We build belt-driven indexing axes and need a stepping motor with a built-in encoder to drive them.
The drive, the pulley and the mounting plate already exist, and the motor must fit them.

1. Volume is 3,000 a year. It is a middle-priced product: cost matters, but not above accuracy.
2. It mounts to the NEMA 34 pattern: a sharp-edged 73 mm hole in our plate and four M5 screws on a 69.6 mm square. The pulley has a 9.525 mm bore and a set screw, and needs 30 mm of shaft, counted from the plate's motor side.
3. Torque: 4 N·m holding and 3 N·m running slowly. Speed to 1,500 rpm; torque may fall with speed.
4. The two-phase drive expects 200 full steps a turn. It supplies 48 V DC (24 to 80 V possible) and regulates up to 7.5 A a phase.
5. The shaft must carry 110 N of belt pull at its middle and 200 N along it, either way.
6. Feedback: 500 lines a turn with an index, 5 V supply, RS-422 signals.
7. Space: 185 mm behind the plate and a flange within 95 mm square. Behind the flange, the motor stays within a 110 mm circle, except on one side, where the lead may reach 70 mm from the axis before it runs free.
8. Mass: at most 4.5 kg with its lead.
9. It works in dry indoor air up to 40 °C, IP40, without a fan. It need not hold when power is off.
10. Our harness has a MIL-DTL-5015 plug, size 24-28, with sockets. The motor's half of the connector fixes to the machine frame with two M5 screws 44 mm apart, on at least 350 mm of free lead. It must stand a 100 N push when plugged in.
11. Exposed metal must be earthed through the connector.
12. The encoder must be replaceable without disturbing the rotor.

**Design reasoning**

**What the axis asks for**

1. **Loads.** The belt pulls 15 mm in front of the mounting face, outside both bearings. Thrust is 200 N in both directions, so one bearing must be locked both ways. The encoder sets the limit on axial movement.

**Getting 4 N·m out of a slim round body**

2. **Motor type: hybrid.** The rotor has 50 teeth and the stator two phases, which gives 50 × 4 = 200 steps. Eight poles stand 45° apart, or 6.25 tooth pitches, so neighbouring poles differ by a quarter pitch and belong to different phases.

3. **Round body.** A square 85 mm body with 6 mm corners measures 73 × 1.414 + 12 = 115 mm across corners and breaks the 110 mm circle. An 85 mm round body fits, and leaves room behind the flange for the M5 heads.

4. **Three magnet sets, not one.** The rotor is 50 mm across with 6 × 12.5 = 75 mm of toothed length. Holding 4 N·m asks for 4 / (2π × 0.025² × 0.075) = 13.6 kPa of shear in the gap. One 42/20 mm ring magnet has a face of 1,071 mm². At about 1 T it would spread over a 37.5 mm cup to only 0.18 T. Three sets give 0.55 T.

5. **Laminated cups.** At 1,500 rpm the flux alternates at 25 × 50 = 1,250 Hz, so solid iron would heat. Each cup is 25 sheets of 0.5 mm electrical steel: 23 full ones and 2 rims that centre the magnet. The keyway lies a quarter pitch off a tooth, so one cup turned over is half a pitch from its mate. The same cup serves both places.

6. **Winding.** Each pole carries 36 turns of 0.8 mm wire. Two opposite coils in series make a half winding of about 0.54 Ω, and two halves run in parallel at 3.2 A each, 6.4 A a phase. Loss is 4 × 3.2² × 0.54 = 22 W with cold copper. A ring-shaped board on the rear insulator makes the joints, so no loose splices lie between the coils.

**Keeping a 0.1 mm air gap open**

7. **Grind late.** The stator bore (50.2 mm) is ground after the stack is bonded into the shell, true to the shell's two registers. The rotor teeth are ground between the shaft's centres after bonding. Grinding loose parts would leave every bonding error in the gap.

8. **Errors in the chain.** Bearing in pocket 0.014, spigot 0.011, pocket to spigot 0.013, bore to registers 0.010 and rotor 0.005 add to 0.053 mm. Bearing clearance under load and a warm pocket bring the estimate to 0.09 mm. The 0.01 mm left is the tightest point of this design.

**A shaft that cannot strike the encoder**

9. **Rear bearing locked, front floating.** With springs alone, a 200 N pull would beat the 88 N preload and move the shaft up to 2 − 0.41 = 1.59 mm. The code disc has 0.75 mm each side in its reader. So a bush and a circlip lock the rear bearing on the shaft, and a screwed plate locks it in its cap. The front bearing slides in its pocket under one wave spring.

10. **Bearings: two 6201-2Z/C3.** Their centres are 108.3 mm apart and the belt acts 24.2 mm in front of the front one. That bearing carries 110 × 132.5 / 108.3 = 135 N, against a dynamic rating of about 7 kN. C3 clearance allows for the press fit and a warm stainless shaft.

11. **Shaft: stainless 303.** It runs through every magnet and touches both cups, so magnetic steel would short the flux. The weakest place is the 9.03 mm groove behind the output end: 110 × 18.7 / 72 = 29 MPa bending and 28 MPa torsion, or 56 MPa combined. The thrust adds 200 / 64 = 3 MPa.

**Housing, encoder and lead**

12. **Shell and caps.** A steel tube is clamped between two A380 caps by four M4 × 120 screws. At 1 kN each, friction holds 4 × 1,000 × 0.1 × 0.041 = 16 N·m, against the motor's 4 N·m. A dowel in each cap enters a spare hole in the stack, so the cap goes on one way only. The pilot's root is undercut 0.2 mm, so the sharp-edged plate lies flat.

13. **Encoder at the rear, under its own can.** A 500-line wheel stops on a shaft shoulder, which centres the disc in the reader. The reader's own outputs are single-ended, so a line driver on a small board turns A, B and index into RS-422 pairs, on three of its four channels. The reader takes 57 mA, its pull-ups 6 mA and each 100 Ω line about 31 mA: 57 + 6 + 3 × 31 = 156 mA, within the 0.2 A asked of the 5 V supply. The three 2.7 kΩ pull-ups and the driver's capacitor are small chips beside it, left out of the model. The air there may reach 80 °C (an estimate), so the plugs are rated for 105 °C and the driver for 125 °C.

14. **One sleeved lead.** It holds eight 20 AWG motor wires, an earth wire and a screened cable of four twisted pairs. A cord grip on the rear cap takes the pull. The can's slot is open to its rim, so the can comes off with the wires in place.

15. **Earth.** One wire runs from the rear cap to its pin, and a jumper goes on to the receptacle's shell. Serrated washers earth the can, and the bracket is bare under the receptacle's flange.

**How each family is made at 3,000 a year**

- Stator sheets (510,000 a year) and rotor sheets (450,000): progressive dies, baked into stacks.
- Caps: die-cast with draft and stock, then turned on their fitting faces.
- Shell: drawn tube, with both registers and the stack's seat bored in one chucking.
- Shaft, bush, encoder base: turned; the shaft's seats are ground.
- End insulators: injection moulded. Slot liners and wedges: extruded PET, sawn.
- Can: drawn. Rotor spacers: stamped. Bracket and bearing retainer: laser-cut.
- Both circuit boards: etched FR4.
- Bought: bearings, magnets, keys, spring, circlip, dowels, encoder wheel and reader, line driver, plugs, grommet, receptacle, clamp, ties and screws.

**Order of assembly**

1. Bake the stator stack; add liners and insulators, wind, slide in the wedges, solder the winding board, varnish.
2. Bond the stator into the shell and grind the bore.
3. Slide cups, magnets and spacers up to the shaft's collar, bond, and grind the teeth.
4. Press on the front bearing; add bush, retainer, rear bearing and circlip; screw on the rear cap.
5. Fit the front cap and spring, insert the unmagnetised rotor, tighten the through screws, and magnetise the closed motor.
6. Fit encoder base, wheel, reader and board, then the finished harness and the can.
7. Fit bracket, receptacle and ties; test.

For service, four screws free the can and the encoder comes off its base. Drawing the rotor is a works job, because of the magnets and the small gap.

**Check against the brief**

| Need | Verdict |
|---|---|
| 1. Volume, cost | Processes suit 3,000 a year; not costed |
| 2. Mounting, shaft | Met: 73 mm pilot, 5.6 mm holes, 9.512 to 9.525 mm shaft, 30 mm long |
| 3. Torque, speed | To be tested. 4 / (1.41 × 6.4) = 0.44 V·s/rad a phase gives about 70 V at 1,500 rpm, above the 48 V supply, so torque falls markedly there. What remains must be worked out from the winding's inductance before release; if it is too little, the buyer must be asked for up to 80 V |
| 4. Drive | Met: 200 steps, 6.4 A of the drive's 7.5 A |
| 5. Shaft loads | Static strength met: under 60 MPa with belt pull, torque and thrust together, against about 240 MPa yield; the rear bearing takes 200 N plus up to 117 N of spring, against about 0.25 × 3,100 = 775 N. Fatigue isn't shown: the shaft's groove has square corners, and needs a radius and a notch calculation. To be tested: that the rotor never rubs under the belt's pull, since the shaft's bending comes out of the last 0.01 mm of gap. Calculate that bending first, and widen the gap if it doesn't fit |
| 6. Feedback | Met: 500 lines and index on 5 V; the encoder board's line driver sends all three signals as RS-422 pairs, which the reader's single-ended outputs could not do alone |
| 7. Space | Met: 165 of 185 mm long, flange 85 of 95 mm across its bulges, tie heads within a 98 mm circle (110 allowed), lead elbow 61.5 of 70 mm from the axis |
| 8. Mass | Estimated at 3.8 kg from similar motors; the parts as drawn, with lead and bracket, add up to about 4.1 kg; to be weighed |
| 9. 40 °C, IP40 | To be tested. The front cap's 11 mm shaft hole leaves a gap of (11 − 9.525) / 2 = 0.74 mm against a 1 mm probe. An 11.5 mm hole would leave 0.99 mm, and the bearing's 0.014 mm in its pocket could open one side past the probe. PET slot parts limit the winding to about 120 °C, below the wire's class, and the socket on its board is rated for only 105 °C. Hot copper turns the 22 W into about 22 × 1.39 = 31 W; the temperatures at that loss are still to be worked out |
| 10. Connector | Met: about 400 mm free lead; 83 MPa in the bracket at 100 N, against 235 MPa yield |
| 11. Earth | Provided; bond to be tested on every motor |
| 12. Encoder service | Met: board, reader, wheel and base unscrew from the rear, while the retainer's own screws keep the rotor's bearing in its cap |

I accept two further trade-offs. There is no shaft seal, and without current only the detent torque holds the axis.

design.py (build123d, millimetres) builds the pieces and their assembly, and ends with product, the parts list, where each made piece names the folder of its shop programs. Its other words: bodies: what moves as one, the first standing still; joins: how the copies of a body hold; joints: a tree, each at 0 in the pose drawn; flexible: thin and springy; cables: drawn only; order: each copy with the way it comes from, and how far; show: about six seconds of the product at work; in_place: wound, tied or threaded where it sits; yearly: how many are made in a year; spec: the ratings, loads, sizes and flows of such a product; drives: what moves each axis; tools: tool points with their payload; tolerances: datums, sizes and fits that matter, by piece. Part 1 of 3:

FILE: design.py
"""NEMA 34 round-body hybrid stepping motor with an optical encoder, a sleeved lead and a receptacle on a bracket.

The motor stands on its can, shaft up. Names that end in _Z are heights over the floor.
"""
import math

from build123d import *

# ---- Outside
FACE_Z = 165                                    # mounting face
SEAM_Z = 48.5                                   # shell on rear cap
CAN_H = 39                                      # rear cap on can
BODY_D = 85
FLANGE_W, FLANGE_T, FLANGE_R, FLANGE_BLEND = 82, 5, 6, 25
PILOT_D, PILOT_H = 73, 1.6                      # NEMA 34 pilot
PILOT_EDGE, PILOT_UNDERCUT = 0.2, 0.2           # the undercut lets a sharp-edged plate lie on the face
MOUNT_SQUARE, MOUNT_HOLE = 69.6, 5.6            # NEMA 34 holes
SHAFT_HOLE = 11                                 # 0.74 round the shaft, against IP40's 1 mm probe
CAN_D, CAN_T, CAN_R = 81.4, 0.91, 3             # 20 gauge wall and closed bottom
CAN_RIM = CAN_H - 0.3                           # trimmed short of the rear cap's shoulder
CAN_SCREW_Z, CAN_SCREW_ANGLE, CAN_SCREWS, CAN_HOLE = 34.5, 77, 4, 2.9
OUTPUT_D, OUTPUT_L = 9.525, 30                  # NEMA 34 shaft, 3/8 in
FLAT_L, FLAT_DEPTH, SHAFT_ANGLE = 16, 0.8, -65
TIP_CENTRE = 4                                  # 60 degree centre hole
LEAD_IN = 0.5                                   # chamfer on spigots, bores and shaft ends
NOSE_R = 0.4                                    # in turned corners
PLAY = 0.02                                     # of the encoder's pilot in its register
TURNED_TRUE, GROUND_TRUE = 0.025, 0.01          # position of seats that are turned in one chucking, or ground between centres

# ---- Stator: 8 poles of 5 teeth
STACK_Z, SHEETS, SHEET_T = 56, 170, 0.5
STACK_L = SHEETS * SHEET_T
STACK_D, BOND_GAP = 81, 0.1
ROTOR_D, AIR_GAP = 50, 0.1
BORE_D = ROTOR_D + 2 * AIR_GAP
POLES, POLE_TEETH, ROTOR_TEETH = 8, 5, 50
POLE_PITCH, TOOTH_PITCH = 360 / POLES, 360 / ROTOR_TEETH
NOTCH_D, NOTCH_SINK = 1.9, 0.2                  # round gaps between teeth, centred this far inside the iron
POLE_W, SHOE_W = 8, 13.8
SHOE_BACK, SLOT_BACK, SLOT_R = 27, 33.3, 0.8    # along a pole, from the axis
BOLT_R, BOLTS, BOLT_ANGLE, BOLT_HOLE, BOLT_L = 36, 4, 45, 4.5, 120
DOWEL_D, DOWEL_L, DOWEL_ANGLE, DOWEL_HOLE, DOWEL_SET = 4, 30, 180, 3.98, 8      # one in each cap, into a spare hole of the stack
DOWEL_DEPTH, DOWEL_DRILL, DOWEL_DRILLED = DOWEL_SET + 0.5, DOWEL_D - 0.2, DOWEL_SET + 1
LINER_T = 0.5
WEDGE_T, WEDGE_LEDGE, WEDGE_PLAY, WEDGE_OVER = 0.5, 0.8, 0.05, 5       # its edges run in rebates of the shoes, under the liner's lips
INSULATOR_D, INSULATOR_BORE, INSULATOR_T = 78.6, 51, 1.5
CROWN_R, COIL_T = 1.5, 5.5                      # the turns bend over a crown on each end of the pole
COIL_WINDOW = POLE_W + 2 * LINER_T
FENCE_T, FENCE_H, FENCE_R, FENCE_DRAFT = 1.2, CROWN_R + COIL_T + 1, 0.5, 0.5
PEG_D, PEG_L, PEG_CORE, PEG_ANGLES = 4.35, 2.5, 2, (0, 90, 270)
POST_R, POST_D, POST_HOLE, POST_DEPTH, POST_SCREW_L = 35.2, 4.6, 1.75, 6.5, 6.5     # over each peg, for the winding board's screws

# ---- Winding board on the rear insulator, with the motor's socket
WINDING_D, WINDING_BORE, WINDING_NOTCH, WINDING_HOLE = 75.6, 52, 6, 2.4
WINDING_Z = STACK_Z - INSULATOR_T - FENCE_H
COIL_PAD_R, COIL_PAD_ANGLE, COIL_PAD_HOLE = 36.2, 19.8, 1.1     # a coil starts this far before its pole, and finishes as far after it
HEADER_ANGLE, HEADER_R, HEADER_PITCH, HEADER_HOLE = POLE_PITCH / 2, 31.1, 3, 1.02       # Micro-Fit 3.0, 2 x 4, between two coils
HEADER_PINS = [(HEADER_R + HEADER_PITCH * row, HEADER_PITCH * (k - 1.5)) for row in (-0.5, 0.5) for k in range(4)]
HEADER_PEGS = [(HEADER_R + 2.44, y) for y in (-7.5, 7.5)]
HEADER_BACK, HEADER_FRONT, HEADER_W, HEADER_H, HEADER_CATCH = HEADER_R - 4, HEADER_R + 3.4, 16.1, 9.9, 1.4
HEADER_TOWER, HEADER_DEPTH, HEADER_MATED = 2.5, 6.3, 17.6

# ---- Shell and caps, inside
SHELL_L = FACE_Z - FLANGE_T - SEAM_Z
SHELL_STEP = STACK_Z + STACK_L - SEAM_Z         # the shoulder that the stack stops on
FRONT_BORE, REAR_BORE, REAR_BORE_L = 80, 81.4, 4        # the caps' registers, a transition fit; stack and adhesive pass clear of the rear one
RELIEF_L, RELIEF_DEPTH = 2, 0.3
STOCK, DRAFT, CORE_DRAFT, CAST_R = 0.5, 2, 3, 0.8
HUB_D, SEAT_D = 38, 32.01                       # pocket for a 6201 bearing, within 32 H6
RIB_T, RIB_H, BOSS_D = 2.4, 4, 8
FRONT_SPIGOT_L, FRONT_RING_D, FRONT_CEILING, FRONT_HUB_L, FRONT_SEAT = 9, 74, 2.5, 15, 2.2      # the bosses stay 1.5 off the coils
BOLT_THREAD, BOLT_DRILLED = 10.6, 11.7          # the through screws enter 7 to 9; a bottoming tap leaves 9.2 of full thread
REAR_BAND = SEAM_Z - CAN_H
REAR_SPIGOT_L, REAR_RING_D, REAR_FLOOR, REAR_BOSS_H, REAR_SEAT = 3, 77.8, 3, 1.8, 3.5
REAR_RECESS_D, REAR_RECESS_FLOOR = 26, 1.9      # room for the inner ring and its circlip
SKIRT_D, SKIRT_BORE, SKIRT_L, SKIRT_GAP = 79.3, 71.4, 9, 9.5
PAD_D, PAD_H, REGISTER_D = 49, 0.5, 18
SMALL_BOSS_D, SMALL_BOSS_H = 6.5, 4
WINDOW_PLAY, WINDOW_GAP, WINDOW_GAP_ANGLE = 0.6, 26, 26         # round the motor's socket, and the skirt's gap for the plug's latch
LUG_THREAD, LUG_DRILLED = 6.5, 8                # blind M3 in the lugs inside the skirt
CAN_THREAD, CAN_DRILLED, CAN_WASHERS = 5.2, 6.5, 2              # the far screws have washers that earth the can
EARTH_R, EARTH_WASHER_T = 30.8, 0.4
GRIP_Y, GRIP_PITCH, GRIP_W, GRIP_T, GRIP_SQUEEZE, ANVIL_T = 29.3, 19, 7, 1, 0.6, 3      # the lead's cord grip

# ---- Rotor: three sets of two laminated cups and a magnet
BEARING_BORE, BEARING_D, BEARING_W, BALL_CIRCLE, BALL_D = 12, 32, 10, 22, 6
CUP_BORE, CORE_D, JOURNAL_D, COLLAR_D = 14, 13.97, 12.01, 17    # the cups slide on, and are bonded
JOURNAL_OVER, CLIP_LAND = 0.5, 1.5              # past the front bearing, and past the circlip
TAIL_D, TAIL_L, TAIL_FLAT_L, TAIL_FLAT_DEPTH, TAIL_CENTRE, TAIL_SHOULDER_D = 6.34, 9.7, 7, 0.5, 2.5, 10
GROOVE_W, GROOVE_DEPTH = 1.1, 0.25              # run-out for the grinding wheel, and DIN 471 groove for a 12 mm shaft
CLIP_T = 1
SETS, CUP_SHEETS, RIM_SHEETS = 3, 23, 2         # a cup is a baked stack of full sheets, and of rim sheets round the magnet
CUP_H = (CUP_SHEETS + RIM_SHEETS) * SHEET_T
MAGNET_D, MAGNET_BORE, MAGNET_T, MAGNET_SINK = 42, 20, 4, RIM_SHEETS * SHEET_T
RIM_BORE = MAGNET_D + 0.2
SET_L = 2 * (CUP_H - MAGNET_SINK) + MAGNET_T
SPACER_D, SPACER_BORE, SPACER_T = 44, 14.2, 1.52        # the pack ends 1 short of the rear shoulder
KEY_W, KEY_L, KEY_DEPTH = 5, 22, 3              # DIN 6885 for a 14 mm shaft
KEY_SEAT_W, KEYWAY_W, KEYWAY_TOP, KEYWAY_R = 4.98, 5.07, 9.3, 0.25       # P9 in the shaft; D10 in the cups, whose play lets the comb set their teeth
BUSH_D, BUSH_BORE, BUSH_L = 17, 12.03, STACK_Z - CAN_H - REAR_SEAT - BEARING_W
SET_TOPS = [STACK_L - k * (SET_L + SPACER_T) for k in range(SETS)]
# The rear bearing is locked in its cap and on the shaft, and takes the thrust both ways; the plate stands off the hub, so it bears on the ring.
RETAINER_D, RETAINER_BORE, RETAINER_T, RETAINER_GAP = 48, 27, 3.04, 0.5
RETAINER_R, RETAINER_SINK, RETAINER_SCREW_L = 19.5, 0.9, 16
RETAINER_Z = STACK_Z - BUSH_L
# The front bearing floats under one spring of 88 N: 59 to 117 N if its gap is 0.6 off.
SPRING_D, SPRING_WALL, SPRING_T, SPRING_H, SPRING_WAVES, SPRING_PRESS = 31.5, 3.38, 0.41, 2, 3, 0.1
SPRING_Z = FACE_Z - FRONT_SEAT - SPRING_H

# ---- Encoder
ENCODER_ANGLE, ENCODER_R = -30, 21
BASE_D, BASE_T, BASE_BORE, BASE_PILOT_L, BASE_HOLE, BASE_SINK = 52, 5, 13, 2, 3.4, 6.9
SUNK_HEAD_D = 6.72                              # ISO 10642 M3
BASE_Z = CAN_H - PAD_H - BASE_T
READER_FROM, READER_TO, READER_W, READER_T = 9, 29.3, 26.7, 10.2
READER_HOLES = [(12.8, 10.5), (12.8, -10.5)]
READER_PINS = [(26.5, 2.54 * k) for k in range(-2, 3)]
WHEEL_D, WHEEL_DROP, WHEEL_HUB_D, WHEEL_HUB_TOP, WHEEL_SCREW_DROP = 25.4, 4.5, 11, 1.2, 4
SET_SCREW_D, SET_SCREW_PITCH, SET_SCREW_L = 2.184, 0.454, 3.175      # 2-56 UNC x 1/8
READER_PIN_W, READER_PIN_L, STRIP_H = 0.6, 4.5, 5        # the reader plugs into a socket strip on the board
STANDOFF_L = 16
BOARD_D, BOARD_FLAT, BOARD_T, BOARD_HOLE, BOARD_NOTCH = 60, 22, 1.6, 3.2, 8      # the earth screw passes the notch
BOARD_Z = BASE_Z - STANDOFF_L
SOCKET_WAYS, SOCKET_PITCH, SOCKET_FRONT, PLUG_OUT, PLUG_AXIS = 8, 2, 6.25, 2.2, 2.4      # JST PH
SOCKET_PINS = [(SOCKET_PITCH * (k - (SOCKET_WAYS - 1) / 2), BOARD_FLAT - SOCKET_FRONT) for k in range(SOCKET_WAYS)]

# ---- Lead and ties
LEAD_D = 8.5
LEAD_Y = (BODY_D + LEAD_D) / 2
EXIT_Z, EXIT_HOLE, ELBOW_R, ELBOW_Y, ELBOW_UP = 25, 11, 14, 42, 3        # the lead's way out, on the far side
INSIDE_Y = GRIP_Y - GRIP_W / 2 - 1.3            # where grommet and sleeve end, behind the cord grip
TIE_W, TIE_T, TIE_HEAD = 4.8, 1.2, (5.6, 6.5, 7.2)
LOWER_TIE_Z, MIDDLE_TIE_Z, UPPER_TIE_Z = 77.5, 110, 136
SLANT_ANGLE = 105                               # where the lead passes under the upper tie
FREE_LEAD = [(-30, 41, 142), (-49, 47, 137), (-67, 55, 135), (-86, 61, 140), (-105, 58, 143), (-122, 47, 143), (-136, 35, 136),
             (-149, 29, 122), (-161, 34, 109), (-172, 49, 100), (-176, 68, 93), (-174, 86, 86), (-167, 98, 71), (-159, 97, 53),
             (-151, 86, 39), (-143, 70, 29), (-137, 52, 24), (-129, 34, 19), (-119, 17, 16)]

# ---- Bracket and receptacle: z is out of the bracket's face, along the receptacle
BRACKET_AT, BRACKET_TURN = (-74, -80.5, 31.8), (24.3, 72.3, 9.9)
BRACKET_T, BRACKET_BEND_R, BRACKET_LEFT, BRACKET_RIGHT, BRACKET_H, BRACKET_LEG, BRACKET_R = 2.28, 2.28, 27, 34.5, 57.2, 32, 3
BARREL_HOLE, RECEPTACLE_HOLE = 40, 3.8
LEG_HOLE, LEG_HOLE_PITCH, LEG_HOLE_BACK = 5.5, 44, 22                       # for the machine's M5 screws
RECEPTACLE_W, RECEPTACLE_SQUARE, RECEPTACLE_T = 44.5, 34.9, 3.2             # MIL-DTL-5015 shell 24
BARREL_D, BARREL_BORE, BARREL_L = 38.1, 33, 16.5                            # 1 1/2-18 UNEF coupling thread
REAR_THREAD_D, REAR_END, INSERT_D, INSERT_FRONT, INSERT_BACK = 34.9, -15, 30, 1, -10
PIN_D, PIN_TIP, PIN_CUP, PIN_PITCH, PIN_COLUMNS = 1.6, 10.5, -16, 4.4, (4, 5, 6, 5, 4)     # insert 24-28
PINS = [((c - 2) * PIN_PITCH * math.sin(math.pi / 3), (k - (n - 1) / 2) * PIN_PITCH) for c, n in enumerate(PIN_COLUMNS) for k in range(n)]
ENDBELL_D, ENDBELL_FRONT, ENDBELL_BACK = 36.5, -8, -37                      # behind the bracket
CLAMP_D, CLAMP_FRONT, CLAMP_BACK, CLAMP_TURN = 40, -29, -40, -5
EAR_T, EAR_TO, SADDLE_Z, SADDLE_W, SADDLE_T, SADDLE_SCREW_X = 5, 21.5, -54, 8, 2.2, 17
BOOT_D, BOOT_STRAIGHT, BOOT_BEND_R, BOOT_BEND, BOOT_TURN, BOOT_SQUEEZE = 12, -60, 60, 30, -20, 0.7
EARTH_RING_T, EARTH_TAB_L = 0.5, 5                                          # inside the endbell
SLOT_ANGLES = (-25, -40, -15, 20)

UP = (Align.CENTER, Align.CENTER, Align.MIN)
DOWN = (Align.CENTER, Align.CENTER, Align.MAX)


def lean(height, degrees=DRAFT):
    return height * math.tan(math.radians(degrees))


def polar(r, degrees, *z):
    return (r * math.cos(math.radians(degrees)), r * math.sin(math.radians(degrees)), *z)


def outline(corners, plane=Plane.XZ):
    """A sketch through corners (u, v) or (u, v, radius); on XZ it is a half section to revolve."""
    with BuildSketch() as sketch:
        with BuildLine():
            Polyline([c[:2] for c in corners], close=True)
        make_face()
        for u, v, radius in (c for c in corners if len(c) == 3):
            fillet(sketch.vertices().sort_by_distance((u, v, 0))[0], radius)
    return plane * sketch.sketch


# ======== Housing
BOLT_ANGLES = [BOLT_ANGLE + 360 / BOLTS * k for k in range(BOLTS)]
DOWEL_AT = polar(BOLT_R, DOWEL_ANGLE)


def cored_room(ring_d, ring_h, hub_h, bosses, ribs=()):
    """The room for the end turns in a cap, from its floor (z = 0) up, round the hub, the bosses (place, diameter, height) and the ribs."""
    ring, hub, top = ring_d / 2 - lean(ring_h, CORE_DRAFT), HUB_D / 2, lean(hub_h, CORE_DRAFT)
    with BuildPart() as room:
        revolve(outline([(hub + top, 0), (ring, 0), (ring + top, hub_h), (hub, hub_h)]))
        for at, d, height in bosses:
            with Locations(at):
                Cone(d / 2 + lean(height, CORE_DRAFT), d / 2, height, align=UP, mode=Mode.SUBTRACT)
        if ribs:
            with BuildSketch():
                with Locations(*[Rot(0, 0, a) for a in ribs]):
                    Rectangle(ring + 1, RIB_T + 2 * lean(RIB_H, CORE_DRAFT), align=(Align.MIN, Align.CENTER))
            extrude(amount=RIB_H, taper=CORE_DRAFT, mode=Mode.SUBTRACT)
        fillet(room.edges() - room.faces().sort_by(Axis.Z)[-1].edges(), CAST_R)
    return room.part


def blind_hole(d, depth, drill, drilled):
    """A tapped or reamed hole from z = 0 up, with the drilled length past it."""
    with BuildPart() as hole:
        Cylinder(d / 2, depth, align=UP)
        Cylinder(drill / 2, drilled, align=UP)
    return hole.part


def dowel_hole():
    return blind_hole(DOWEL_HOLE, DOWEL_DEPTH, DOWEL_DRILL, DOWEL_DRILLED)


# Front cap: z = 0 on the mounting face.
FRONT_TIP = -FLANGE_T - FRONT_SPIGOT_L
FRONT_PARTING = -FLANGE_T - STOCK


def front_casting():
    """As it leaves the die: flange, spigot ring, bearing hub, five bosses and four ribs."""
    spigot, between, seat, deep = FRONT_BORE / 2 + STOCK, HUB_D / 2 + 5, SEAT_D / 2 - STOCK / 2, FRONT_HUB_L - FRONT_CEILING
    bosses = [(polar(BOLT_R, a), BOSS_D, deep) for a in (*BOLT_ANGLES, DOWEL_ANGLE)]
    with BuildPart() as casting:
        with BuildSketch(Plane.XY.offset(FRONT_PARTING)) as flange:
            RectangleRounded(FLANGE_W, FLANGE_W, FLANGE_R)
            Circle(BODY_D / 2)
            fillet([v for v in flange.vertices() if abs(math.hypot(v.X, v.Y) - BODY_D / 2) < 0.01 and abs(v.Y) > 1], FLANGE_BLEND)
        extrude(amount=FLANGE_T + 2 * STOCK, taper=DRAFT)
        revolve(outline([(0, PILOT_H + STOCK), (PILOT_D / 2 + STOCK, PILOT_H + STOCK), (PILOT_D / 2 + STOCK + lean(PILOT_H, 30), STOCK), (spigot + 1.5, FRONT_PARTING),
                         (spigot + lean(FRONT_SPIGOT_L), FRONT_PARTING, CAST_R), (spigot, FRONT_TIP), (between, FRONT_TIP), (between, -FRONT_HUB_L), (0, -FRONT_HUB_L)]))
        revolve(outline([(0, -FRONT_HUB_L), (seat, -FRONT_HUB_L), (seat - lean(FRONT_HUB_L - FRONT_SEAT, CORE_DRAFT), -FRONT_SEAT - STOCK, CAST_R),
                         (0, -FRONT_SEAT - STOCK)]), mode=Mode.SUBTRACT)
        with Locations(Pos(0, 0, -FRONT_CEILING) * Rot(180, 0, 0)):
            add(cored_room(FRONT_RING_D, -FRONT_TIP - FRONT_CEILING, deep, bosses, BOLT_ANGLES), mode=Mode.SUBTRACT)
    return casting.part


def make_front_cap():
    far, pilot, spigot, seat = FLANGE_W, PILOT_D / 2, FRONT_BORE / 2, SEAT_D / 2
    with BuildPart() as cap:
        add(front_casting())
        # mounting face, and the pilot with its undercut
        revolve(outline([(0, PILOT_H), (pilot - PILOT_EDGE, PILOT_H), (pilot, PILOT_H - PILOT_EDGE), (pilot, 2.5 * PILOT_UNDERCUT), (pilot - PILOT_UNDERCUT, 1.5 * PILOT_UNDERCUT),
                         (pilot - PILOT_UNDERCUT, 0, PILOT_UNDERCUT), (far, 0), (far, 5), (0, 5)]), mode=Mode.SUBTRACT)
        # back of the flange and spigot
        revolve(outline([(far, -FLANGE_T), (spigot, -FLANGE_T, NOSE_R), (spigot, FRONT_TIP + LEAD_IN), (spigot - 2 * LEAD_IN, FRONT_TIP - LEAD_IN), (far, FRONT_TIP - LEAD_IN)]), mode=Mode.SUBTRACT)
        # bearing pocket and shaft hole
        revolve(outline([(0, 5), (SHAFT_HOLE / 2, 5), (SHAFT_HOLE / 2, -FRONT_SEAT), (seat, -FRONT_SEAT, NOSE_R), (seat, LEAD_IN - FRONT_HUB_L),
                         (seat + LEAD_IN, -FRONT_HUB_L), (0, -FRONT_HUB_L)]), mode=Mode.SUBTRACT)
        with GridLocations(MOUNT_SQUARE, MOUNT_SQUARE, 2, 2):
            Hole(MOUNT_HOLE / 2)
        # blind M4 threads for the through screws, and the dowel's hole
        with Locations((0, 0, FRONT_TIP)), PolarLocations(BOLT_R, BOLTS, BOLT_ANGLE):
            add(blind_hole(4, BOLT_THREAD, 3.3, BOLT_DRILLED), mode=Mode.SUBTRACT)
        with Locations((*DOWEL_AT, FRONT_TIP)):
            add(dowel_hole(), mode=Mode.SUBTRACT)
    return cap.part


def make_shell():
    """Steel tube; z = 0 at its rear end. The relief at the stack's shoulder catches the adhesive that the stack pushes ahead."""
    out, rear, seat, front = BODY_D / 2, REAR_BORE / 2, STACK_D / 2, FRONT_BORE / 2
    with BuildPart() as shell:
        revolve(outline([(rear + LEAD_IN, 0), (out - 0.3, 0), (out, 0.3), (out, SHELL_L - 0.3), (out - 0.3, SHELL_L), (front + LEAD_IN, SHELL_L),
                         (front, SHELL_L - LEAD_IN), (front, SHELL_STEP), (seat + RELIEF_DEPTH, SHELL_STEP), (seat + RELIEF_DEPTH, SHELL_STEP - RELIEF_L),
                         (seat, SHELL_STEP - RELIEF_L), (seat, REAR_BORE_L + 2 * LEAD_IN), (rear, REAR_BORE_L), (rear, LEAD_IN)]))
    return shell.part


# Rear cap: z = 0 on the shoulder that the can meets.
REAR_TIP = REAR_BAND + REAR_SPIGOT_L
REAR_PARTING = REAR_BAND + STOCK
REAR_HUB_TOP = REAR_SEAT + BEARING_W - RETAINER_GAP
BASE_SCREWS = [polar(ENCODER_R, ENCODER_ANGLE + 120 * k) for k in range(3)]
RETAINER_SCREWS = [polar(RETAINER_R, ENCODER_ANGLE + 60 + 120 * k) for k in range(3)]
GRIP_SCREWS = [(side * GRIP_PITCH / 2, GRIP_Y) for side in (-1, 1)]
EARTH_AT = polar(EARTH_R, DOWEL_ANGLE)
CAN_SCREW_ANGLES = [CAN_SCREW_ANGLE + 360 / CAN_SCREWS * k for k in range(CAN_SCREWS)]


def skirt_room():
    """Inside the skirt, round the lugs for the earth screw and the cord grip, and the grip's anvil."""
    bore, spread = SKIRT_BORE / 2, lean(SKIRT_L, CORE_DRAFT)
    with BuildPart() as room:
        Cone(bore, bore - spread, SKIRT_L, align=DOWN)
        for at, way in ((EARTH_AT, DOWEL_ANGLE), *[(at, 90) for at in GRIP_SCREWS]):
            with BuildSketch():
                with Locations(Vector(at) + Vector(polar(5, way))):
                    SlotCenterToCenter(10, SMALL_BOSS_D + 2 * spread, rotation=way)
            extrude(amount=-SKIRT_L, taper=CORE_DRAFT, mode=Mode.SUBTRACT)
        with BuildSketch():
            with Locations((0, GRIP_Y)):
                Rectangle(GRIP_PITCH, ANVIL_T + 2 * spread)
        extrude(amount=-SKIRT_L, taper=CORE_DRAFT, mode=Mode.SUBTRACT)
        fillet([edge for edge in room.edges() if edge.center().Z > 0.01 - SKIRT_L], CAST_R)
    return room.part


def socket_window():
    """The motor's socket passes the floor here; the draft is its lead-in."""
    back, front = HEADER_BACK - WINDOW_PLAY, HEADER_FRONT + HEADER_CATCH + WINDOW_PLAY
    with BuildPart() as window:
        with BuildSketch():
            with Locations(polar((back + front) / 2, HEADER_ANGLE)):
                RectangleRounded(front - back, HEADER_W + 2 * WINDOW_PLAY, CAST_R, rotation=HEADER_ANGLE)
        extrude(amount=REAR_FLOOR + REAR_BOSS_H, taper=-CORE_DRAFT)
    return window.part


def rear_casting():
    """As it leaves the die: band, spigot ring, bearing hub and bosses above; encoder pad, the can's skirt and three lugs below."""
    band, spigot, skirt = BODY_D / 2 + STOCK, REAR_BORE / 2 + STOCK, SKIRT_D / 2 + STOCK
    between, seat, deep = HUB_D / 2 + 7, SEAT_D / 2 - STOCK / 2, REAR_HUB_TOP - REAR_FLOOR
    bosses = [*[(polar(BOLT_R, a), BOSS_D, REAR_BOSS_H) for a in (*BOLT_ANGLES, DOWEL_ANGLE)],
              *[(at, SMALL_BOSS_D, SMALL_BOSS_H) for at in BASE_SCREWS], *[(at, SMALL_BOSS_D, deep) for at in RETAINER_SCREWS]]
    with BuildPart() as casting:
        revolve(outline([(0, -SKIRT_L), (skirt, -SKIRT_L), (skirt + lean(SKIRT_L), -STOCK, CAST_R), (band, -STOCK), (band + lean(REAR_BAND), REAR_PARTING),
                         (spigot + lean(REAR_SPIGOT_L, CORE_DRAFT), REAR_PARTING, CAST_R), (spigot, REAR_TIP), (between, REAR_TIP), (between, REAR_HUB_TOP),
                         (seat, REAR_HUB_TOP), (seat - lean(BEARING_W, CORE_DRAFT), REAR_SEAT + STOCK, CAST_R),
                         (REAR_RECESS_D / 2, REAR_SEAT + STOCK), (REAR_RECESS_D / 2 - 0.4, REAR_RECESS_FLOOR, CAST_R), (0, REAR_RECESS_FLOOR)]))
        add(skirt_room(), mode=Mode.SUBTRACT)
        Cone(PAD_D / 2, PAD_D / 2 + 1, PAD_H + STOCK, align=DOWN)
        with Locations((0, 0, REAR_FLOOR)):
            add(cored_room(REAR_RING_D, REAR_TIP - REAR_FLOOR, deep, bosses), mode=Mode.SUBTRACT)
        # gaps in the skirt for the heads of the through screws, and for the motor's plug
        for angle, width in (*[(a, SKIRT_GAP) for a in BOLT_ANGLES], (WINDOW_GAP_ANGLE, WINDOW_GAP)):
            gap, mouth, across = width / 2, width / 2 + lean(SKIRT_L, CORE_DRAFT), Plane.YZ.rotated((0, 0, angle)).offset(BOLT_R - 6)
            extrude(outline([(-mouth, -SKIRT_L), (mouth, -SKIRT_L), (gap, 0, CAST_R), (-gap, 0, CAST_R)], across), amount=16, dir=across.z_dir, mode=Mode.SUBTRACT)
        add(socket_window(), mode=Mode.SUBTRACT)
    return casting.part


def make_rear_cap():
    far, out, spigot, seat, skirt = BODY_D, BODY_D / 2, REAR_BORE / 2, SEAT_D / 2, SKIRT_D / 2
    with BuildPart() as cap:
        add(rear_casting())
        # skirt, band and spigot
        revolve(outline([(far, -SKIRT_L - LEAD_IN), (skirt - 2 * LEAD_IN, -SKIRT_L - LEAD_IN), (skirt, LEAD_IN - SKIRT_L), (skirt, 0, NOSE_R), (out - LEAD_IN, 0), (out, LEAD_IN),
                         (out, REAR_BAND - 0.3), (out - 0.3, REAR_BAND), (spigot, REAR_BAND, NOSE_R), (spigot, REAR_TIP - LEAD_IN),
                         (spigot - 2 * LEAD_IN, REAR_TIP + LEAD_IN), (far, REAR_TIP + LEAD_IN)]), mode=Mode.SUBTRACT)
        # bearing pocket, register and pad for the encoder's base
        revolve(outline([(0, REAR_HUB_TOP), (seat + LEAD_IN, REAR_HUB_TOP), (seat, REAR_HUB_TOP - LEAD_IN), (seat, REAR_SEAT, NOSE_R / 2), (REGISTER_D / 2, REAR_SEAT),
                         (REGISTER_D / 2, LEAD_IN - PAD_H), (REGISTER_D / 2 + LEAD_IN, -PAD_H), (PAD_D / 2 + 1, -PAD_H), (PAD_D / 2 + 1, -2), (0, -2)]), mode=Mode.SUBTRACT)
        with PolarLocations(BOLT_R, BOLTS, BOLT_ANGLE):
            Hole(BOLT_HOLE / 2)
        with Locations(*BASE_SCREWS):
            Hole(3 / 2)
        with Locations(*[Pos(*at, -PAD_H) * Rot(180, 0, 0) for at in RETAINER_SCREWS]):
            CounterSinkHole(BASE_HOLE / 2, SUNK_HEAD_D / 2 + RETAINER_SINK, counter_sink_angle=90)
        with Locations(*[(*at, -SKIRT_L) for at in (*GRIP_SCREWS, EARTH_AT)]):
            add(blind_hole(3, LUG_THREAD, 2.5, LUG_DRILLED), mode=Mode.SUBTRACT)
        with Locations(Pos(*DOWEL_AT, REAR_FLOOR + REAR_BOSS_H) * Rot(180, 0, 0)):
            add(dowel_hole(), mode=Mode.SUBTRACT)
            Cylinder(DOWEL_HOLE / 2, CAST_R, align=DOWN, mode=Mode.SUBTRACT)
        with Locations(*[Rot(0, 0, a) * Pos(skirt, 0, CAN_SCREW_Z - CAN_H) * Rot(0, -90, 0) for a in CAN_SCREW_ANGLES]):
            add(blind_hole(2.5, CAN_THREAD, 2.05, CAN_DRILLED), mode=Mode.SUBTRACT)
    return cap.part


def make_bearing_retainer():
    """Three screws draw it onto the rear bearing's outer ring."""
    with BuildPart() as plate:
        add(ring(RETAINER_D, RETAINER_BORE, RETAINER_T))
        with Locations(*RETAINER_SCREWS):
            Hole(3 / 2)
    return plate.part


def make_dowel():
    with BuildPart() as dowel:
        Cylinder(DOWEL_D / 2, DOWEL_L, align=UP)
        chamfer(dowel.edges().filter_by(GeomType.CIRCLE), DOWEL_D / 10)
    return dowel.part


def make_can():
    """Drawn cup over the encoder; z = 0 under its bottom. Its slot is open to the rim, so it comes off with the wires in place."""
    out, inside = CAN_D / 2, CAN_D / 2 - CAN_T
    with BuildPart() as can:
        revolve(outline([(0, 0), (out, 0, CAN_R), (out, CAN_RIM), (inside, CAN_RIM), (inside, CAN_T, CAN_R - CAN_T), (0, CAN_T)]))
        with Locations((0, 0, CAN_SCREW_Z)), PolarLocations(out, CAN_SCREWS, CAN_SCREW_ANGLE):
            Cylinder(CAN_HOLE / 2, 6, rotation=(0, 90, 0), mode=Mode.SUBTRACT)
        with BuildSketch(Plane.XZ.offset(-out)):
            with Locations((0, CAN_H)):
                SlotCenterToCenter(2 * (CAN_H - EXIT_Z), EXIT_HOLE, rotation=90)
        extrude(amount=3, mode=Mode.SUBTRACT)
    return can.part


# ======== Stator
def across_slot(corners):
    """The same corners on the next pole, in the opposite order."""
    return [(*polar(math.hypot(x, y), POLE_PITCH - math.degrees(math.atan2(y, x))), *radius) for x, y, *radius in corners[::-1]]


WEDGE_SEAT, WEDGE_EDGE = SHOE_BACK - WEDGE_T, SHOE_W / 2 - WEDGE_LEDGE
HALF_SLOT = [(BORE_D / 2 - 3, SHOE_W / 2), (WEDGE_SEAT, SHOE_W / 2), (WEDGE_SEAT, WEDGE_EDGE), (SHOE_BACK, WEDGE_EDGE), (SHOE_BACK, POLE_W / 2, SLOT_R), (SLOT_BACK, POLE_W / 2, SLOT_R)]
SLOT = [*HALF_SLOT, (SLOT_BACK, lean(SLOT_BACK, POLE_PITCH / 2), SLOT_R), *across_slot(HALF_SLOT)]      # between the pole on +x and the next
STATOR_NOTCHES = [polar(BORE_D / 2 + NOTCH_SINK, POLE_PITCH * pole + TOOTH_PITCH * (k - (POLE_TEETH - 2) / 2))
                  for pole in range(POLES) for k in range(POLE_TEETH - 1)]


def make_lamination():
    """Eight holes, so that each sheet may lie 45 degrees on from the last: four take screws, three the insulators' pegs, one the dowels."""
    with BuildPart() as sheet:
        with BuildSketch():
            Circle((STACK_D - BOND_GAP) / 2)
            Circle(BORE_D / 2, mode=Mode.SUBTRACT)
            with PolarLocations(0, POLES):
                add(outline(SLOT, Plane.XY), mode=Mode.SUBTRACT)
            with Locations(*STATOR_NOTCHES):
                Circle(NOTCH_D / 2, mode=Mode.SUBTRACT)
            with PolarLocations(BOLT_R, POLES):
                Circle(BOLT_HOLE / 2, mode=Mode.SUBTRACT)
        extrude(amount=SHEET_T)
    return sheet.part


def make_end_insulator():
    """Covers the stack's end (z = 0). Crowns round the turns' corners; fences keep them off the rotor and the screws, and carry the board."""
    near, back, half = SLOT_BACK - LINER_T, SLOT_BACK + FENCE_T, COIL_WINDOW / 2 + COIL_T
    half_fence = [(near, 2), (SLOT_BACK, 3), (SLOT_BACK, half), (back, half), (back, 2), (BOLT_R - BOLT_HOLE / 2, 1)]      # it steps in round a screw
    with BuildPart() as insulator:
        with BuildSketch():
            Circle(INSULATOR_D / 2)
            Circle(INSULATOR_BORE / 2, mode=Mode.SUBTRACT)
            with PolarLocations(0, POLES):
                add(outline(SLOT, Plane.XY), mode=Mode.SUBTRACT)
            with Locations(*[Rot(0, 0, a) * Pos(BOLT_R + BOLT_HOLE, 0) for a in (*BOLT_ANGLES, DOWEL_ANGLE)]):     # notches for screws and dowel
                SlotCenterToCenter(2 * BOLT_HOLE, BOLT_HOLE - 0.1, mode=Mode.SUBTRACT)
        extrude(amount=INSULATOR_T)
        with BuildSketch(Plane.XY.offset(INSULATOR_T)):
            with PolarLocations(SHOE_BACK - FENCE_T / 2, POLES):
                Rectangle(FENCE_T, 2 * WEDGE_EDGE - 0.4)
            with PolarLocations(0, POLES):
                add(outline([*[(x, -y) for x, y in half_fence[::-1]], *half_fence][::-1], Plane.XY))
        extrude(amount=FENCE_H, taper=FENCE_DRAFT)
        roots = insulator.edges().filter_by(GeomType.LINE).filter_by_position(Axis.Z, INSULATOR_T - 0.01, INSULATOR_T + 0.01)
        for behind, radius in ((back, FENCE_R), (SHOE_BACK - FENCE_T, FENCE_R / 2)):
            fillet([edge for edge in roots if abs(abs(edge.center().cross(edge % 0).Z) - behind) < 0.01], radius)
        for k in range(POLES):
            with BuildSketch(Plane.YZ.rotated((0, 0, POLE_PITCH * k)).offset(SHOE_BACK - FENCE_T / 2)):
                with Locations((0, INSULATOR_T + CROWN_R)):
                    RectangleRounded(COIL_WINDOW, 3 * CROWN_R, CROWN_R, align=(Align.CENTER, Align.MAX))
                with Locations((0, INSULATOR_T)):
                    Rectangle(2 * COIL_WINDOW, 3 * CROWN_R, align=(Align.CENTER, Align.MAX), mode=Mode.SUBTRACT)
            extrude(amount=SLOT_BACK - SHOE_BACK + FENCE_T * 3 / 4)
        with Locations(*[polar(BOLT_R, a) for a in PEG_ANGLES]):
            Cone(PEG_D / 2 - lean(PEG_L, 1), PEG_D / 2, PEG_L, align=DOWN)
        chamfer(insulator.edges().group_by(Axis.Z)[0], 0.4)
        with Locations(*[polar(BOLT_R, a, -PEG_L) for a in PEG_ANGLES]):
            Cone(PEG_CORE / 2, PEG_CORE / 2 - lean(PEG_L + 1, 1), PEG_L + 1, align=UP, mode=Mode.SUBTRACT)
        with Locations(*[polar(POST_R, a, INSULATOR_T + FENCE_H) for a in PEG_ANGLES]):
            Cone(POST_D / 2, POST_D / 2 - lean(FENCE_H, FENCE_DRAFT), FENCE_H, align=DOWN)
            Cone(POST_HOLE / 2 - lean(POST_DEPTH, FENCE_DRAFT), POST_HOLE / 2, POST_DEPTH, align=DOWN, mode=Mode.SUBTRACT)
    return insulator.part


LINER_L, WEDGE_L = STACK_L + 2 * INSULATOR_T, STACK_L + 2 * WEDGE_OVER


def liner_section():
    def fold(inset):
        front, side, back, r = SHOE_BACK + inset, POLE_W / 2 + inset, SLOT_BACK - inset, SLOT_R - inset
        half = [(front, SHOE_W / 2), (front, side, r), (back, side, r)]
        return [*half, (back, lean(back, POLE_PITCH / 2), r), *across_slot(half)]

    return outline([*fold(0), *fold(LINER_T)[::-1]], Plane.XY)


def make_slot_liner():
    """Polyester profile that lines a slot; z = 0 at its rear end."""
    with BuildPart() as liner:
        extrude(liner_section(), amount=LINER_L, dir=(0, 0, 1))
    return liner.part


def wedge_section():
    under, edge, lip = SHOE_BACK + LINER_T, WEDGE_EDGE + WEDGE_PLAY, SHOE_W / 2 + WEDGE_PLAY
    half = [(WEDGE_SEAT, edge), (SHOE_BACK, edge), (SHOE_BACK, lip), (under, lip)]
    return outline([*half, (under, lean(under, POLE_PITCH / 2)), *across_slot(half), (WEDGE_SEAT, lean(WEDGE_SEAT, POLE_PITCH / 2))], Plane.XY)


def make_slot_wedge():
    """Polyester profile that slides in after winding, and shuts the slot's mouth under both coils; z = 0 at its rear end."""
    with BuildPart() as wedge:
        extrude(wedge_section(), amount=WEDGE_L, dir=(0, 0, 1))
    return wedge.part


def make_coil():
    """36 turns round the pole on +x; z = 0 at the middle of the stack."""
    with BuildPart() as coil:
        with BuildSketch(Plane.YZ.offset(SHOE_BACK + LINER_T)):
            RectangleRounded(COIL_WINDOW + 2 * COIL_T, LINER_L + 2 * (CROWN_R + COIL_T), CROWN_R + COIL_T)
            RectangleRounded(COIL_WINDOW, LINER_L + 2 * CROWN_R, CROWN_R, mode=Mode.SUBTRACT)
        extrude(amount=SLOT_BACK - SHOE_BACK - 2 * LINER_T)
        chamfer(coil.faces().filter_by(Axis.X).edges(), 0.5)
    return coil.part


def on_winding(r, degrees):
    """A place in the motor, on the winding board, which hangs under the stator with its socket down and along its own +x."""
    return polar(r, HEADER_ANGLE - degrees)


def coil_pads(pole):
    """Start and finish."""
    return [on_winding(COIL_PAD_R, POLE_PITCH * pole + side * COIL_PAD_ANGLE) for side in (-1, 1)]


def make_winding_board():
    """The rotor passes through it; screws and dowel pass its notches."""
    with BuildPart() as board:
        add(ring(WINDING_D, WINDING_BORE, BOARD_T))
        for d, places in ((WINDING_NOTCH, [on_winding(BOLT_R, a) for a in (*BOLT_ANGLES, DOWEL_ANGLE)]), (WINDING_HOLE, [on_winding(POST_R, a) for a in PEG_ANGLES]),
                          (COIL_PAD_HOLE, [at for pole in range(POLES) for at in coil_pads(pole)]), (HEADER_HOLE, HEADER_PINS + HEADER_PEGS)):
            with Locations(*places):
                Hole(d / 2)
    return board.part


def make_motor_socket():
    """Upright header, in the board's frame with z = 0 on the board; its pins are clipped 1 past the board."""
    with BuildPart() as socket:
        with Locations((HEADER_BACK, 0, 0)):
            Box(HEADER_FRONT - HEADER_BACK, HEADER_W, HEADER_H, align=(Align.MIN, Align.CENTER, Align.MIN))
        with Locations(*[(*at, HEADER_H) for at in HEADER_PINS]):
            Box(HEADER_TOWER + 0.1, HEADER_TOWER + 0.1, HEADER_DEPTH, align=DOWN, mode=Mode.SUBTRACT)
        with Locations(*HEADER_PINS):
            Box(0.64, 0.64, BOARD_T + 1, align=DOWN)
        with Locations(*HEADER_PEGS):
            Cylinder(0.95 / 2, BOARD_T, align=DOWN)
        catch = [(HEADER_FRONT, HEADER_H), (HEADER_FRONT + HEADER_CATCH, HEADER_H - 2.5), (HEADER_FRONT, HEADER_H - 2.5)]
        extrude(outline(catch), amount=HEADER_CATCH / 2, both=True)
    return socket.part


def make_motor_plug():
    """Eight towers that key it, and a thumb latch on the outer side."""
    with BuildPart() as plug:
        with Locations((HEADER_R, 0, HEADER_H)):
            Box(6.8, 12.8, HEADER_MATED - HEADER_H, align=UP)
        with Locations(*[(*at, HEADER_H) for at in HEADER_PINS]):
            Box(HEADER_TOWER, HEADER_TOWER, HEADER_DEPTH, align=DOWN)
        inner = HEADER_FRONT + HEADER_CATCH + 0.1
        extrude(outline([(inner, HEADER_H - 3.5), (inner + 1, HEADER_H - 3.5), (inner + 1, HEADER_MATED - 3), (inner + 1.8, HEADER_MATED), (inner + 0.8, HEADER_MATED),
                         (inner, HEADER_H + 3), (HEADER_R, HEADER_H + 3), (HEADER_R, HEADER_H + 2), (inner, HEADER_H + 2)]), amount=1.7, both=True)
    return plug.part


# ======== Rotor: z = 0 at the rear shoulder of the cups' seat
KEY_CENTRES = [top - SET_L / 2 for top in SET_TOPS]
COLLAR_TOP = SPRING_Z - BEARING_W - STACK_Z
FRONT_STEP = COLLAR_TOP + BEARING_W + JOURNAL_OVER
SHAFT_TOP = FACE_Z + OUTPUT_L - STACK_Z
CLIP_TOP = -BUSH_L - BEARING_W
REAR_STEP = CLIP_TOP - GROOVE_W - CLIP_LAND
TAIL_TOP = BASE_Z - WHEEL_DROP + WHEEL_HUB_TOP - STACK_Z        # this shoulder sets the code disc in the middle of the reader's slot
SHAFT_END = TAIL_TOP - TAIL_L
ROTOR_NOTCHES = [polar(ROTOR_D / 2 - NOTCH_SINK, TOOTH_PITCH * (k + 1 / 4)) for k in range(ROTOR_TEETH)]
KEYWAY = [(0, -KEYWAY_W / 2), (KEYWAY_TOP, -KEYWAY_W / 2, KEYWAY_R), (KEYWAY_TOP, KEYWAY_W / 2, KEYWAY_R), (0, KEYWAY_W / 2)]


def make_shaft():
    """The collar stops the cups on one side and the front bearing on the other; flats and keyways face +x."""
    core, collar, journal, output, shoulder, tail = CORE_D / 2, COLLAR_D / 2, JOURNAL_D / 2, OUTPUT_D / 2, TAIL_SHOULDER_D / 2, TAIL_D / 2
    with BuildPart() as shaft:
        revolve(outline([(0, SHAFT_END + TAIL_CENTRE / 2 / lean(1, 30)), (TAIL_CENTRE / 2, SHAFT_END), (tail - LEAD_IN, SHAFT_END), (tail, SHAFT_END + LEAD_IN),
                         (tail, TAIL_TOP), (shoulder - 0.3, TAIL_TOP), (shoulder, TAIL_TOP + 0.3), (shoulder, REAR_STEP, NOSE_R), (journal - LEAD_IN, REAR_STEP),
                         (journal, REAR_STEP + LEAD_IN), (journal, 0), (core - 0.3, 0), (core, 0.3), (core, STACK_L), (collar - 0.3, STACK_L), (collar, STACK_L + 0.3),
                         (collar, COLLAR_TOP - 0.3), (collar - 0.3, COLLAR_TOP), (journal, COLLAR_TOP), (journal, FRONT_STEP - LEAD_IN), (journal - LEAD_IN, FRONT_STEP),
                         (output, FRONT_STEP), (output, SHAFT_TOP - LEAD_IN), (output - LEAD_IN, SHAFT_TOP), (TIP_CENTRE / 2, SHAFT_TOP),
                         (0, SHAFT_TOP - TIP_CENTRE / 2 / lean(1, 30))]))
        for r, z in ((tail, TAIL_TOP - GROOVE_W), (journal, CLIP_TOP - GROOVE_W), (journal, -GROOVE_W), (core, STACK_L - GROOVE_W), (journal, COLLAR_TOP), (output, FRONT_STEP)):
            revolve(outline([(r - GROOVE_DEPTH, z), (r + 1, z), (r + 1, z + GROOVE_W), (r - GROOVE_DEPTH, z + GROOVE_W)]), mode=Mode.SUBTRACT)
        with Locations((output - FLAT_DEPTH, 0, SHAFT_TOP)):
            Box(2, OUTPUT_D, FLAT_L, align=(Align.MIN, Align.CENTER, Align.MAX), mode=Mode.SUBTRACT)
        with Locations((tail - TAIL_FLAT_DEPTH, 0, SHAFT_END)):
            Box(2, TAIL_D, TAIL_FLAT_L, align=(Align.MIN, Align.CENTER, Align.MIN), mode=Mode.SUBTRACT)
        with BuildSketch(Plane.YZ.offset(CUP_BORE / 2 - KEY_DEPTH)):
            with Locations(*[(0, z) for z in KEY_CENTRES]):
                SlotOverall(KEY_L + 0.2, KEY_SEAT_W, rotation=90)
        extrude(amount=KEY_W, mode=Mode.SUBTRACT)
    return shaft.part


def make_circlip():
    """DIN 471 as it sits in its groove, with its two eyes."""
    with BuildPart() as clip:
        with BuildSketch():
            with Locations((-0.5, 0)):
                Circle(7.4)
            with Locations((7.2, 2.1), (7.2, -2.1)):
                Circle(1.7)
                Circle(1.7 / 2, mode=Mode.SUBTRACT)
            Circle(JOURNAL_D / 2 - GROOVE_DEPTH, mode=Mode.SUBTRACT)
            Rectangle(BEARING_BORE, 1.2, align=(Align.MIN, Align.CENTER), mode=Mode.SUBTRACT)
        extrude(amount=CLIP_T)
    return clip.part


def toothed_ring(bore):
    with BuildSketch() as teeth:
        Circle(ROTOR_D / 2)
        Circle(bore / 2, mode=Mode.SUBTRACT)
        with Locations(*ROTOR_NOTCHES):
            Circle(NOTCH_D / 2, mode=Mode.SUBTRACT)
    return teeth.sketch


def make_rotor_lamination():
    """The teeth stand a quarter pitch off the keyway, so a cup that is turned over is half a pitch from its mate."""
    with BuildPart() as sheet:
        with BuildSketch():
            add(toothed_ring(CUP_BORE + BOND_GAP))
            add(outline(KEYWAY, Plane.XY), mode=Mode.SUBTRACT)
        extrude(amount=SHEET_T)
    return sheet.part


def make_rotor_rim_lamination():
    """It carries the teeth on past the magnet's face, and centres the magnet."""
    with BuildPart() as sheet:
        extrude(toothed_ring(RIM_BORE), amount=SHEET_T)
    return sheet.part


def ring(outside, bore, height, edge=0):
    with BuildPart() as part:
        with BuildSketch():
            Circle(outside / 2)
            Circle(bore / 2, mode=Mode.SUBTRACT)
        extrude(amount=height)
        if edge:
            chamfer(part.edges().filter_by(GeomType.CIRCLE), edge)
    return part.part


def make_magnet():
    return ring(MAGNET_D, MAGNET_BORE, MAGNET_T, 0.3)


def make_rotor_spacer():
    return ring(SPACER_D, SPACER_BORE, SPACER_T)


def make_bearing_bush():
    return ring(BUSH_D, BUSH_BORE, BUSH_L, 0.3)


def make_bearing_inner():
    with BuildPart() as inner:
        add(ring(18.4, BEARING_BORE, BEARING_W))
        with Locations((0, 0, BEARING_W / 2)):
            Torus(BALL_CIRCLE / 2, BALL_D / 2 + 0.01, mode=Mode.SUBTRACT)
    return inner.part


def make_bearing_outer():
    """Outer ring of a 6201, with its shields."""
    with BuildPart() as outer:
        add(ring(BEARING_D, 19, BEARING_W, 0.3))
        with Locations((0, 0, BEARING_W / 2)):
            Torus(BALL_CIRCLE / 2, BALL_D / 2)
    return outer.part


def make_key():
    with BuildPart() as key:
        with BuildSketch(Plane.YZ):
            SlotOverall(KEY_L, KEY_W, rotation=90)
        extrude(amount=KEY_W)
    return key.part

def make_wave_spring():
    """Its crests are drawn a little into the pocket's floor and the bearing; z = 0 on the bearing."""
    swing, steps = (SPRING_H - SPRING_T) / 2, 8
    with BuildPart() as wave:
        for k in range(steps + 1):
            with BuildSketch(Plane.XZ.rotated((0, 0, 360 / SPRING_WAVES * k / steps))):
                with Locations(((SPRING_D - SPRING_WALL) / 2, swing + SPRING_T / 2 + (swing + SPRING_PRESS) * math.sin(2 * math.pi * k / steps))):
                    Rectangle(SPRING_WALL, SPRING_T)
        loft()
    with BuildPart() as spring:
        with PolarLocations(0, SPRING_WAVES):
            add(wave.part)
    return spring.part


# ======== Encoder
STANDOFFS = [polar(ENCODER_R, 60 + 120 * k) for k in range(3)]      # on the base, whose +x points to the reader


def make_encoder_base():
    """z = 0 on the face that carries the reader; the pilot centres it in the rear cap."""
    out, pilot, top = BASE_D / 2, (REGISTER_D - PLAY) / 2, BASE_T + BASE_PILOT_L
    with BuildPart() as base:
        revolve(outline([(BASE_BORE / 2, 0), (out - 0.3, 0), (out, 0.3), (out, BASE_T - 0.3), (out - 0.3, BASE_T), (pilot, BASE_T, NOSE_R),
                         (pilot, top - LEAD_IN), (pilot - LEAD_IN, top), (BASE_BORE / 2, top)]))
        with Locations(Rot(180, 0, 0)), PolarLocations(ENCODER_R, 3):
            CounterSinkHole(BASE_HOLE / 2, BASE_SINK / 2, counter_sink_angle=90)
        with Locations(*STANDOFFS):
            Hole(3 / 2)
        with Locations(*READER_HOLES):
            Hole(2.5 / 2)
    return base.part


def make_code_wheel():
    """500-line disc (z = 0) on its set-screw hub."""
    with BuildPart() as wheel:
        revolve(outline([(6.35 / 2, WHEEL_HUB_TOP), (WHEEL_HUB_D / 2, WHEEL_HUB_TOP), (WHEEL_HUB_D / 2, 0.15), (WHEEL_D / 2, 0.15), (WHEEL_D / 2, -0.15),
                         (WHEEL_HUB_D / 2, -0.15), (WHEEL_HUB_D / 2, -7.5), (6.35 / 2, -7.5)]))
        with Locations((WHEEL_HUB_D / 2 - 1, 0, -WHEEL_SCREW_DROP)):
            Cylinder(SET_SCREW_D / 2, 5, rotation=(0, 90, 0), mode=Mode.SUBTRACT)
    return wheel.part


def make_reader():
    """Emitter and detector either side of the wheel's slot; z = 0 on its mounting face."""
    with BuildPart() as reader:
        with Locations((READER_FROM, 0, 0)):
            Box(READER_TO - READER_FROM, READER_W, READER_T, align=(Align.MIN, Align.CENTER, Align.MAX))
        chamfer(reader.edges().filter_by(Axis.Z), 2)
        with Locations((0, 0, -WHEEL_DROP)):
            Cylinder(WHEEL_D / 2 + 1, 1.8, mode=Mode.SUBTRACT)
        with Locations(*READER_HOLES):
            Hole(2.7 / 2)
        with BuildSketch(Plane.XY.offset(-READER_T)):
            with Locations(*READER_PINS):
                Rectangle(READER_PIN_W, READER_PIN_W)
        extrude(amount=-READER_PIN_L)
    return reader.part


def make_reader_socket():
    """Five-way strip under the reader's pins; z = 0 on the board."""
    with BuildPart() as strip:
        with Locations(READER_PINS[2]):
            Box(2.54, 2.54 * len(READER_PINS), STRIP_H, align=UP)
        with Locations(*READER_PINS):
            Box(0.5, 0.5, BOARD_T + 1.4, align=DOWN)
            with Locations((0, 0, STRIP_H)):
                Box(READER_PIN_W - 0.04, READER_PIN_W, STRIP_H - 0.7, align=DOWN, mode=Mode.SUBTRACT)     # its contacts press on the pins
    return strip.part


def on_board(x, y):
    """A place on the encoder's base, on the board that hangs under it with its parts down."""
    x, y = polar(math.hypot(x, y), math.degrees(math.atan2(y, x)) + ENCODER_ANGLE)
    return (-x, y)


def make_encoder_board():
    with BuildPart() as board:
        with BuildSketch():
            Circle(BOARD_D / 2)
            with Locations((0, BOARD_FLAT)):
                Rectangle(BOARD_D, BOARD_D, align=(Align.CENTER, Align.MIN), mode=Mode.SUBTRACT)
            with Locations((EARTH_R, 0)):
                Circle(BOARD_NOTCH / 2, mode=Mode.SUBTRACT)
        extrude(amount=BOARD_T)
        for d, places in ((BOARD_HOLE, [on_board(*p) for p in STANDOFFS]), (1, [on_board(*p) for p in READER_PINS]), (0.75, SOCKET_PINS)):
            with Locations(*places):
                Hole(d / 2)
    return board.part


PLUG_W, PLUG_T, PLUG_IN = SOCKET_PITCH * SOCKET_WAYS + 0.3, 3.6, 4.7


def make_socket():
    """Side-entry header, in the board's frame with z = 0 on the board; the slot in its roof keys the plug."""
    with BuildPart() as socket:
        with Locations((0, BOARD_FLAT, 0)):
            Box(17.9, 7.6, 4.8, align=(Align.CENTER, Align.MAX, Align.MIN))
        with Locations((0, BOARD_FLAT, PLUG_AXIS)):
            Box(PLUG_W + 0.1, PLUG_IN, PLUG_T + 0.1, align=(Align.CENTER, Align.MAX, Align.CENTER), mode=Mode.SUBTRACT)
            Box(11.1, PLUG_IN, 3, align=(Align.CENTER, Align.MAX, Align.MIN), mode=Mode.SUBTRACT)
        with Locations(*SOCKET_PINS):
            Box(0.5, 0.5, 3.4, align=DOWN)
    return socket.part


def make_plug():
    with BuildPart() as plug:
        with Locations((0, BOARD_FLAT - PLUG_IN, PLUG_AXIS)):
            Box(PLUG_W, PLUG_IN + PLUG_OUT, PLUG_T, align=(Align.CENTER, Align.MIN, Align.CENTER))
            Box(11, PLUG_IN + PLUG_OUT, PLUG_AXIS, align=(Align.CENTER, Align.MIN, Align.MIN))
        with Locations((0, BOARD_FLAT + PLUG_OUT, PLUG_AXIS)):
            Box(17.8, 1, 4.5, align=(Align.CENTER, Align.MAX, Align.CENTER))
    return plug.part


def make_line_driver():
    """RS-422 driver in a 16-lead SO case, at the middle of the board; z = 0 on the board."""
    with BuildPart() as driver:
        with Locations((0, 0, 0.2)):
            Box(9.9, 3.9, 1.55, align=UP)
        with GridLocations(1.27, 0, 8, 1):
            Box(0.4, 6, 0.2, align=UP)
            Box(0.4, 4.7, 0.9, align=UP)
    return driver.part


def make_standoff():
    """Hexagon with an M3 stud above z = 0 and an M3 thread in its lower end."""
    with BuildPart() as standoff:
        with BuildSketch():
            RegularPolygon(5.5 / 2, 6, major_radius=False)
        extrude(amount=-STANDOFF_L)
        Cylinder(3 / 2, 4.5, align=UP)
        with Locations((0, 0, -STANDOFF_L)):
            Cylinder(3 / 2, 7, align=UP, mode=Mode.SUBTRACT)
    return standoff.part


LUG_T, LUG_L, LUG_AXIS = 0.8, 11, 1.7


def make_earth_washer():
    """Bites through the paint, and locks the screw."""
    return ring(6, 3.2, EARTH_WASHER_T)


def make_can_washer():
    return ring(5.5, 2.7, EARTH_WASHER_T)


def make_earth_lug():
    """Ring terminal under z = 0, its barrel along -y."""
    with BuildPart() as lug:
        with BuildSketch():
            Circle(2.9)
            Rectangle(2.6, LUG_L - 3, align=(Align.CENTER, Align.MAX))
            Circle(1.6, mode=Mode.SUBTRACT)
        extrude(amount=-LUG_T)
        with BuildSketch(Plane.XZ.offset(LUG_L)):
            with Locations((0, -LUG_AXIS)):
                Circle(LUG_AXIS - 0.1)
                Circle(0.85, mode=Mode.SUBTRACT)
        extrude(amount=-5)
    return lug.part


# ======== Lead, ties and receptacle
def make_cord_grip():
    """Saddle that squeezes the grommet's tail, and the lead in it, against the anvil; z = 0 on the rear cap's lugs."""
    arch, axis = EXIT_HOLE / 2 - GRIP_SQUEEZE, EXIT_Z - CAN_H + SKIRT_L
    with BuildPart() as grip:
        with BuildSketch(Plane.XZ):
            Rectangle(GRIP_PITCH + GRIP_W, GRIP_T, align=(Align.CENTER, Align.MAX))
            for r, mode in ((arch + GRIP_T, Mode.ADD), (arch, Mode.SUBTRACT)):
                Rectangle(2 * r, -axis, align=(Align.CENTER, Align.MAX), mode=mode)
                with Locations((0, axis)):
                    Circle(r, mode=mode)
            Rectangle(2 * GRIP_PITCH, GRIP_PITCH, align=(Align.CENTER, Align.MIN), mode=Mode.SUBTRACT)
        extrude(amount=GRIP_W / 2, both=True)
        for x, z, radius in ((arch + GRIP_T, -GRIP_T, 0.6), (arch, 0, 0.6 + GRIP_T)):
            fillet([edge for edge in grip.edges().filter_by(Axis.Y) if abs(abs(edge.center().X) - x) + abs(edge.center().Z - z) < 0.01], radius)
        with GridLocations(GRIP_PITCH, 0, 2, 1):
            Hole(BASE_HOLE / 2)
    return grip.part


def make_lead_bushing():
    """Right-angle rubber grommet, tight on the lead. Its tail lies in the cord grip, and the can's slot slides over its neck.

    The motor's axis is z, and z = 0 is the centre of its mouth.
    """
    out, lip, top = CAN_D / 2, 1.5, CAN_H - SKIRT_L - EXIT_Z
    with BuildPart() as bushing:
        with BuildLine(Plane.YZ) as way:
            Line((INSIDE_Y, 0), (ELBOW_Y, 0))
            RadiusArc((ELBOW_Y, 0), (ELBOW_Y + ELBOW_R, ELBOW_R), -ELBOW_R)
            Line((ELBOW_Y + ELBOW_R, ELBOW_R), (ELBOW_Y + ELBOW_R, ELBOW_R + ELBOW_UP))
        mouth = Plane.XZ.offset(-INSIDE_Y)
        # inner lip, neck and outer lip
        for near, far, half in ((out - CAN_T - lip, out - CAN_T, EXIT_HOLE / 2 + lip), (out - CAN_T, out, EXIT_HOLE / 2), (out, out + lip, EXIT_HOLE / 2 + lip)):
            with BuildPart():
                with BuildSketch(Plane.XZ.offset(-out)):
                    Circle(half)
                    Rectangle(2 * half, 2 * top, align=(Align.CENTER, Align.MIN))
                extrude(amount=5, both=True)
                with Locations((0, 0, top)):
                    Cylinder(far, 3 * top, align=DOWN, mode=Mode.INTERSECT)
                    Cylinder(near, 3 * top, align=DOWN, mode=Mode.SUBTRACT)
        with BuildSketch(mouth):
            Circle(EXIT_HOLE / 2)
        sweep(path=way.line)
        with BuildSketch(mouth):
            Circle(LEAD_D / 2)
        sweep(path=way.line, mode=Mode.SUBTRACT)
    return bushing.part
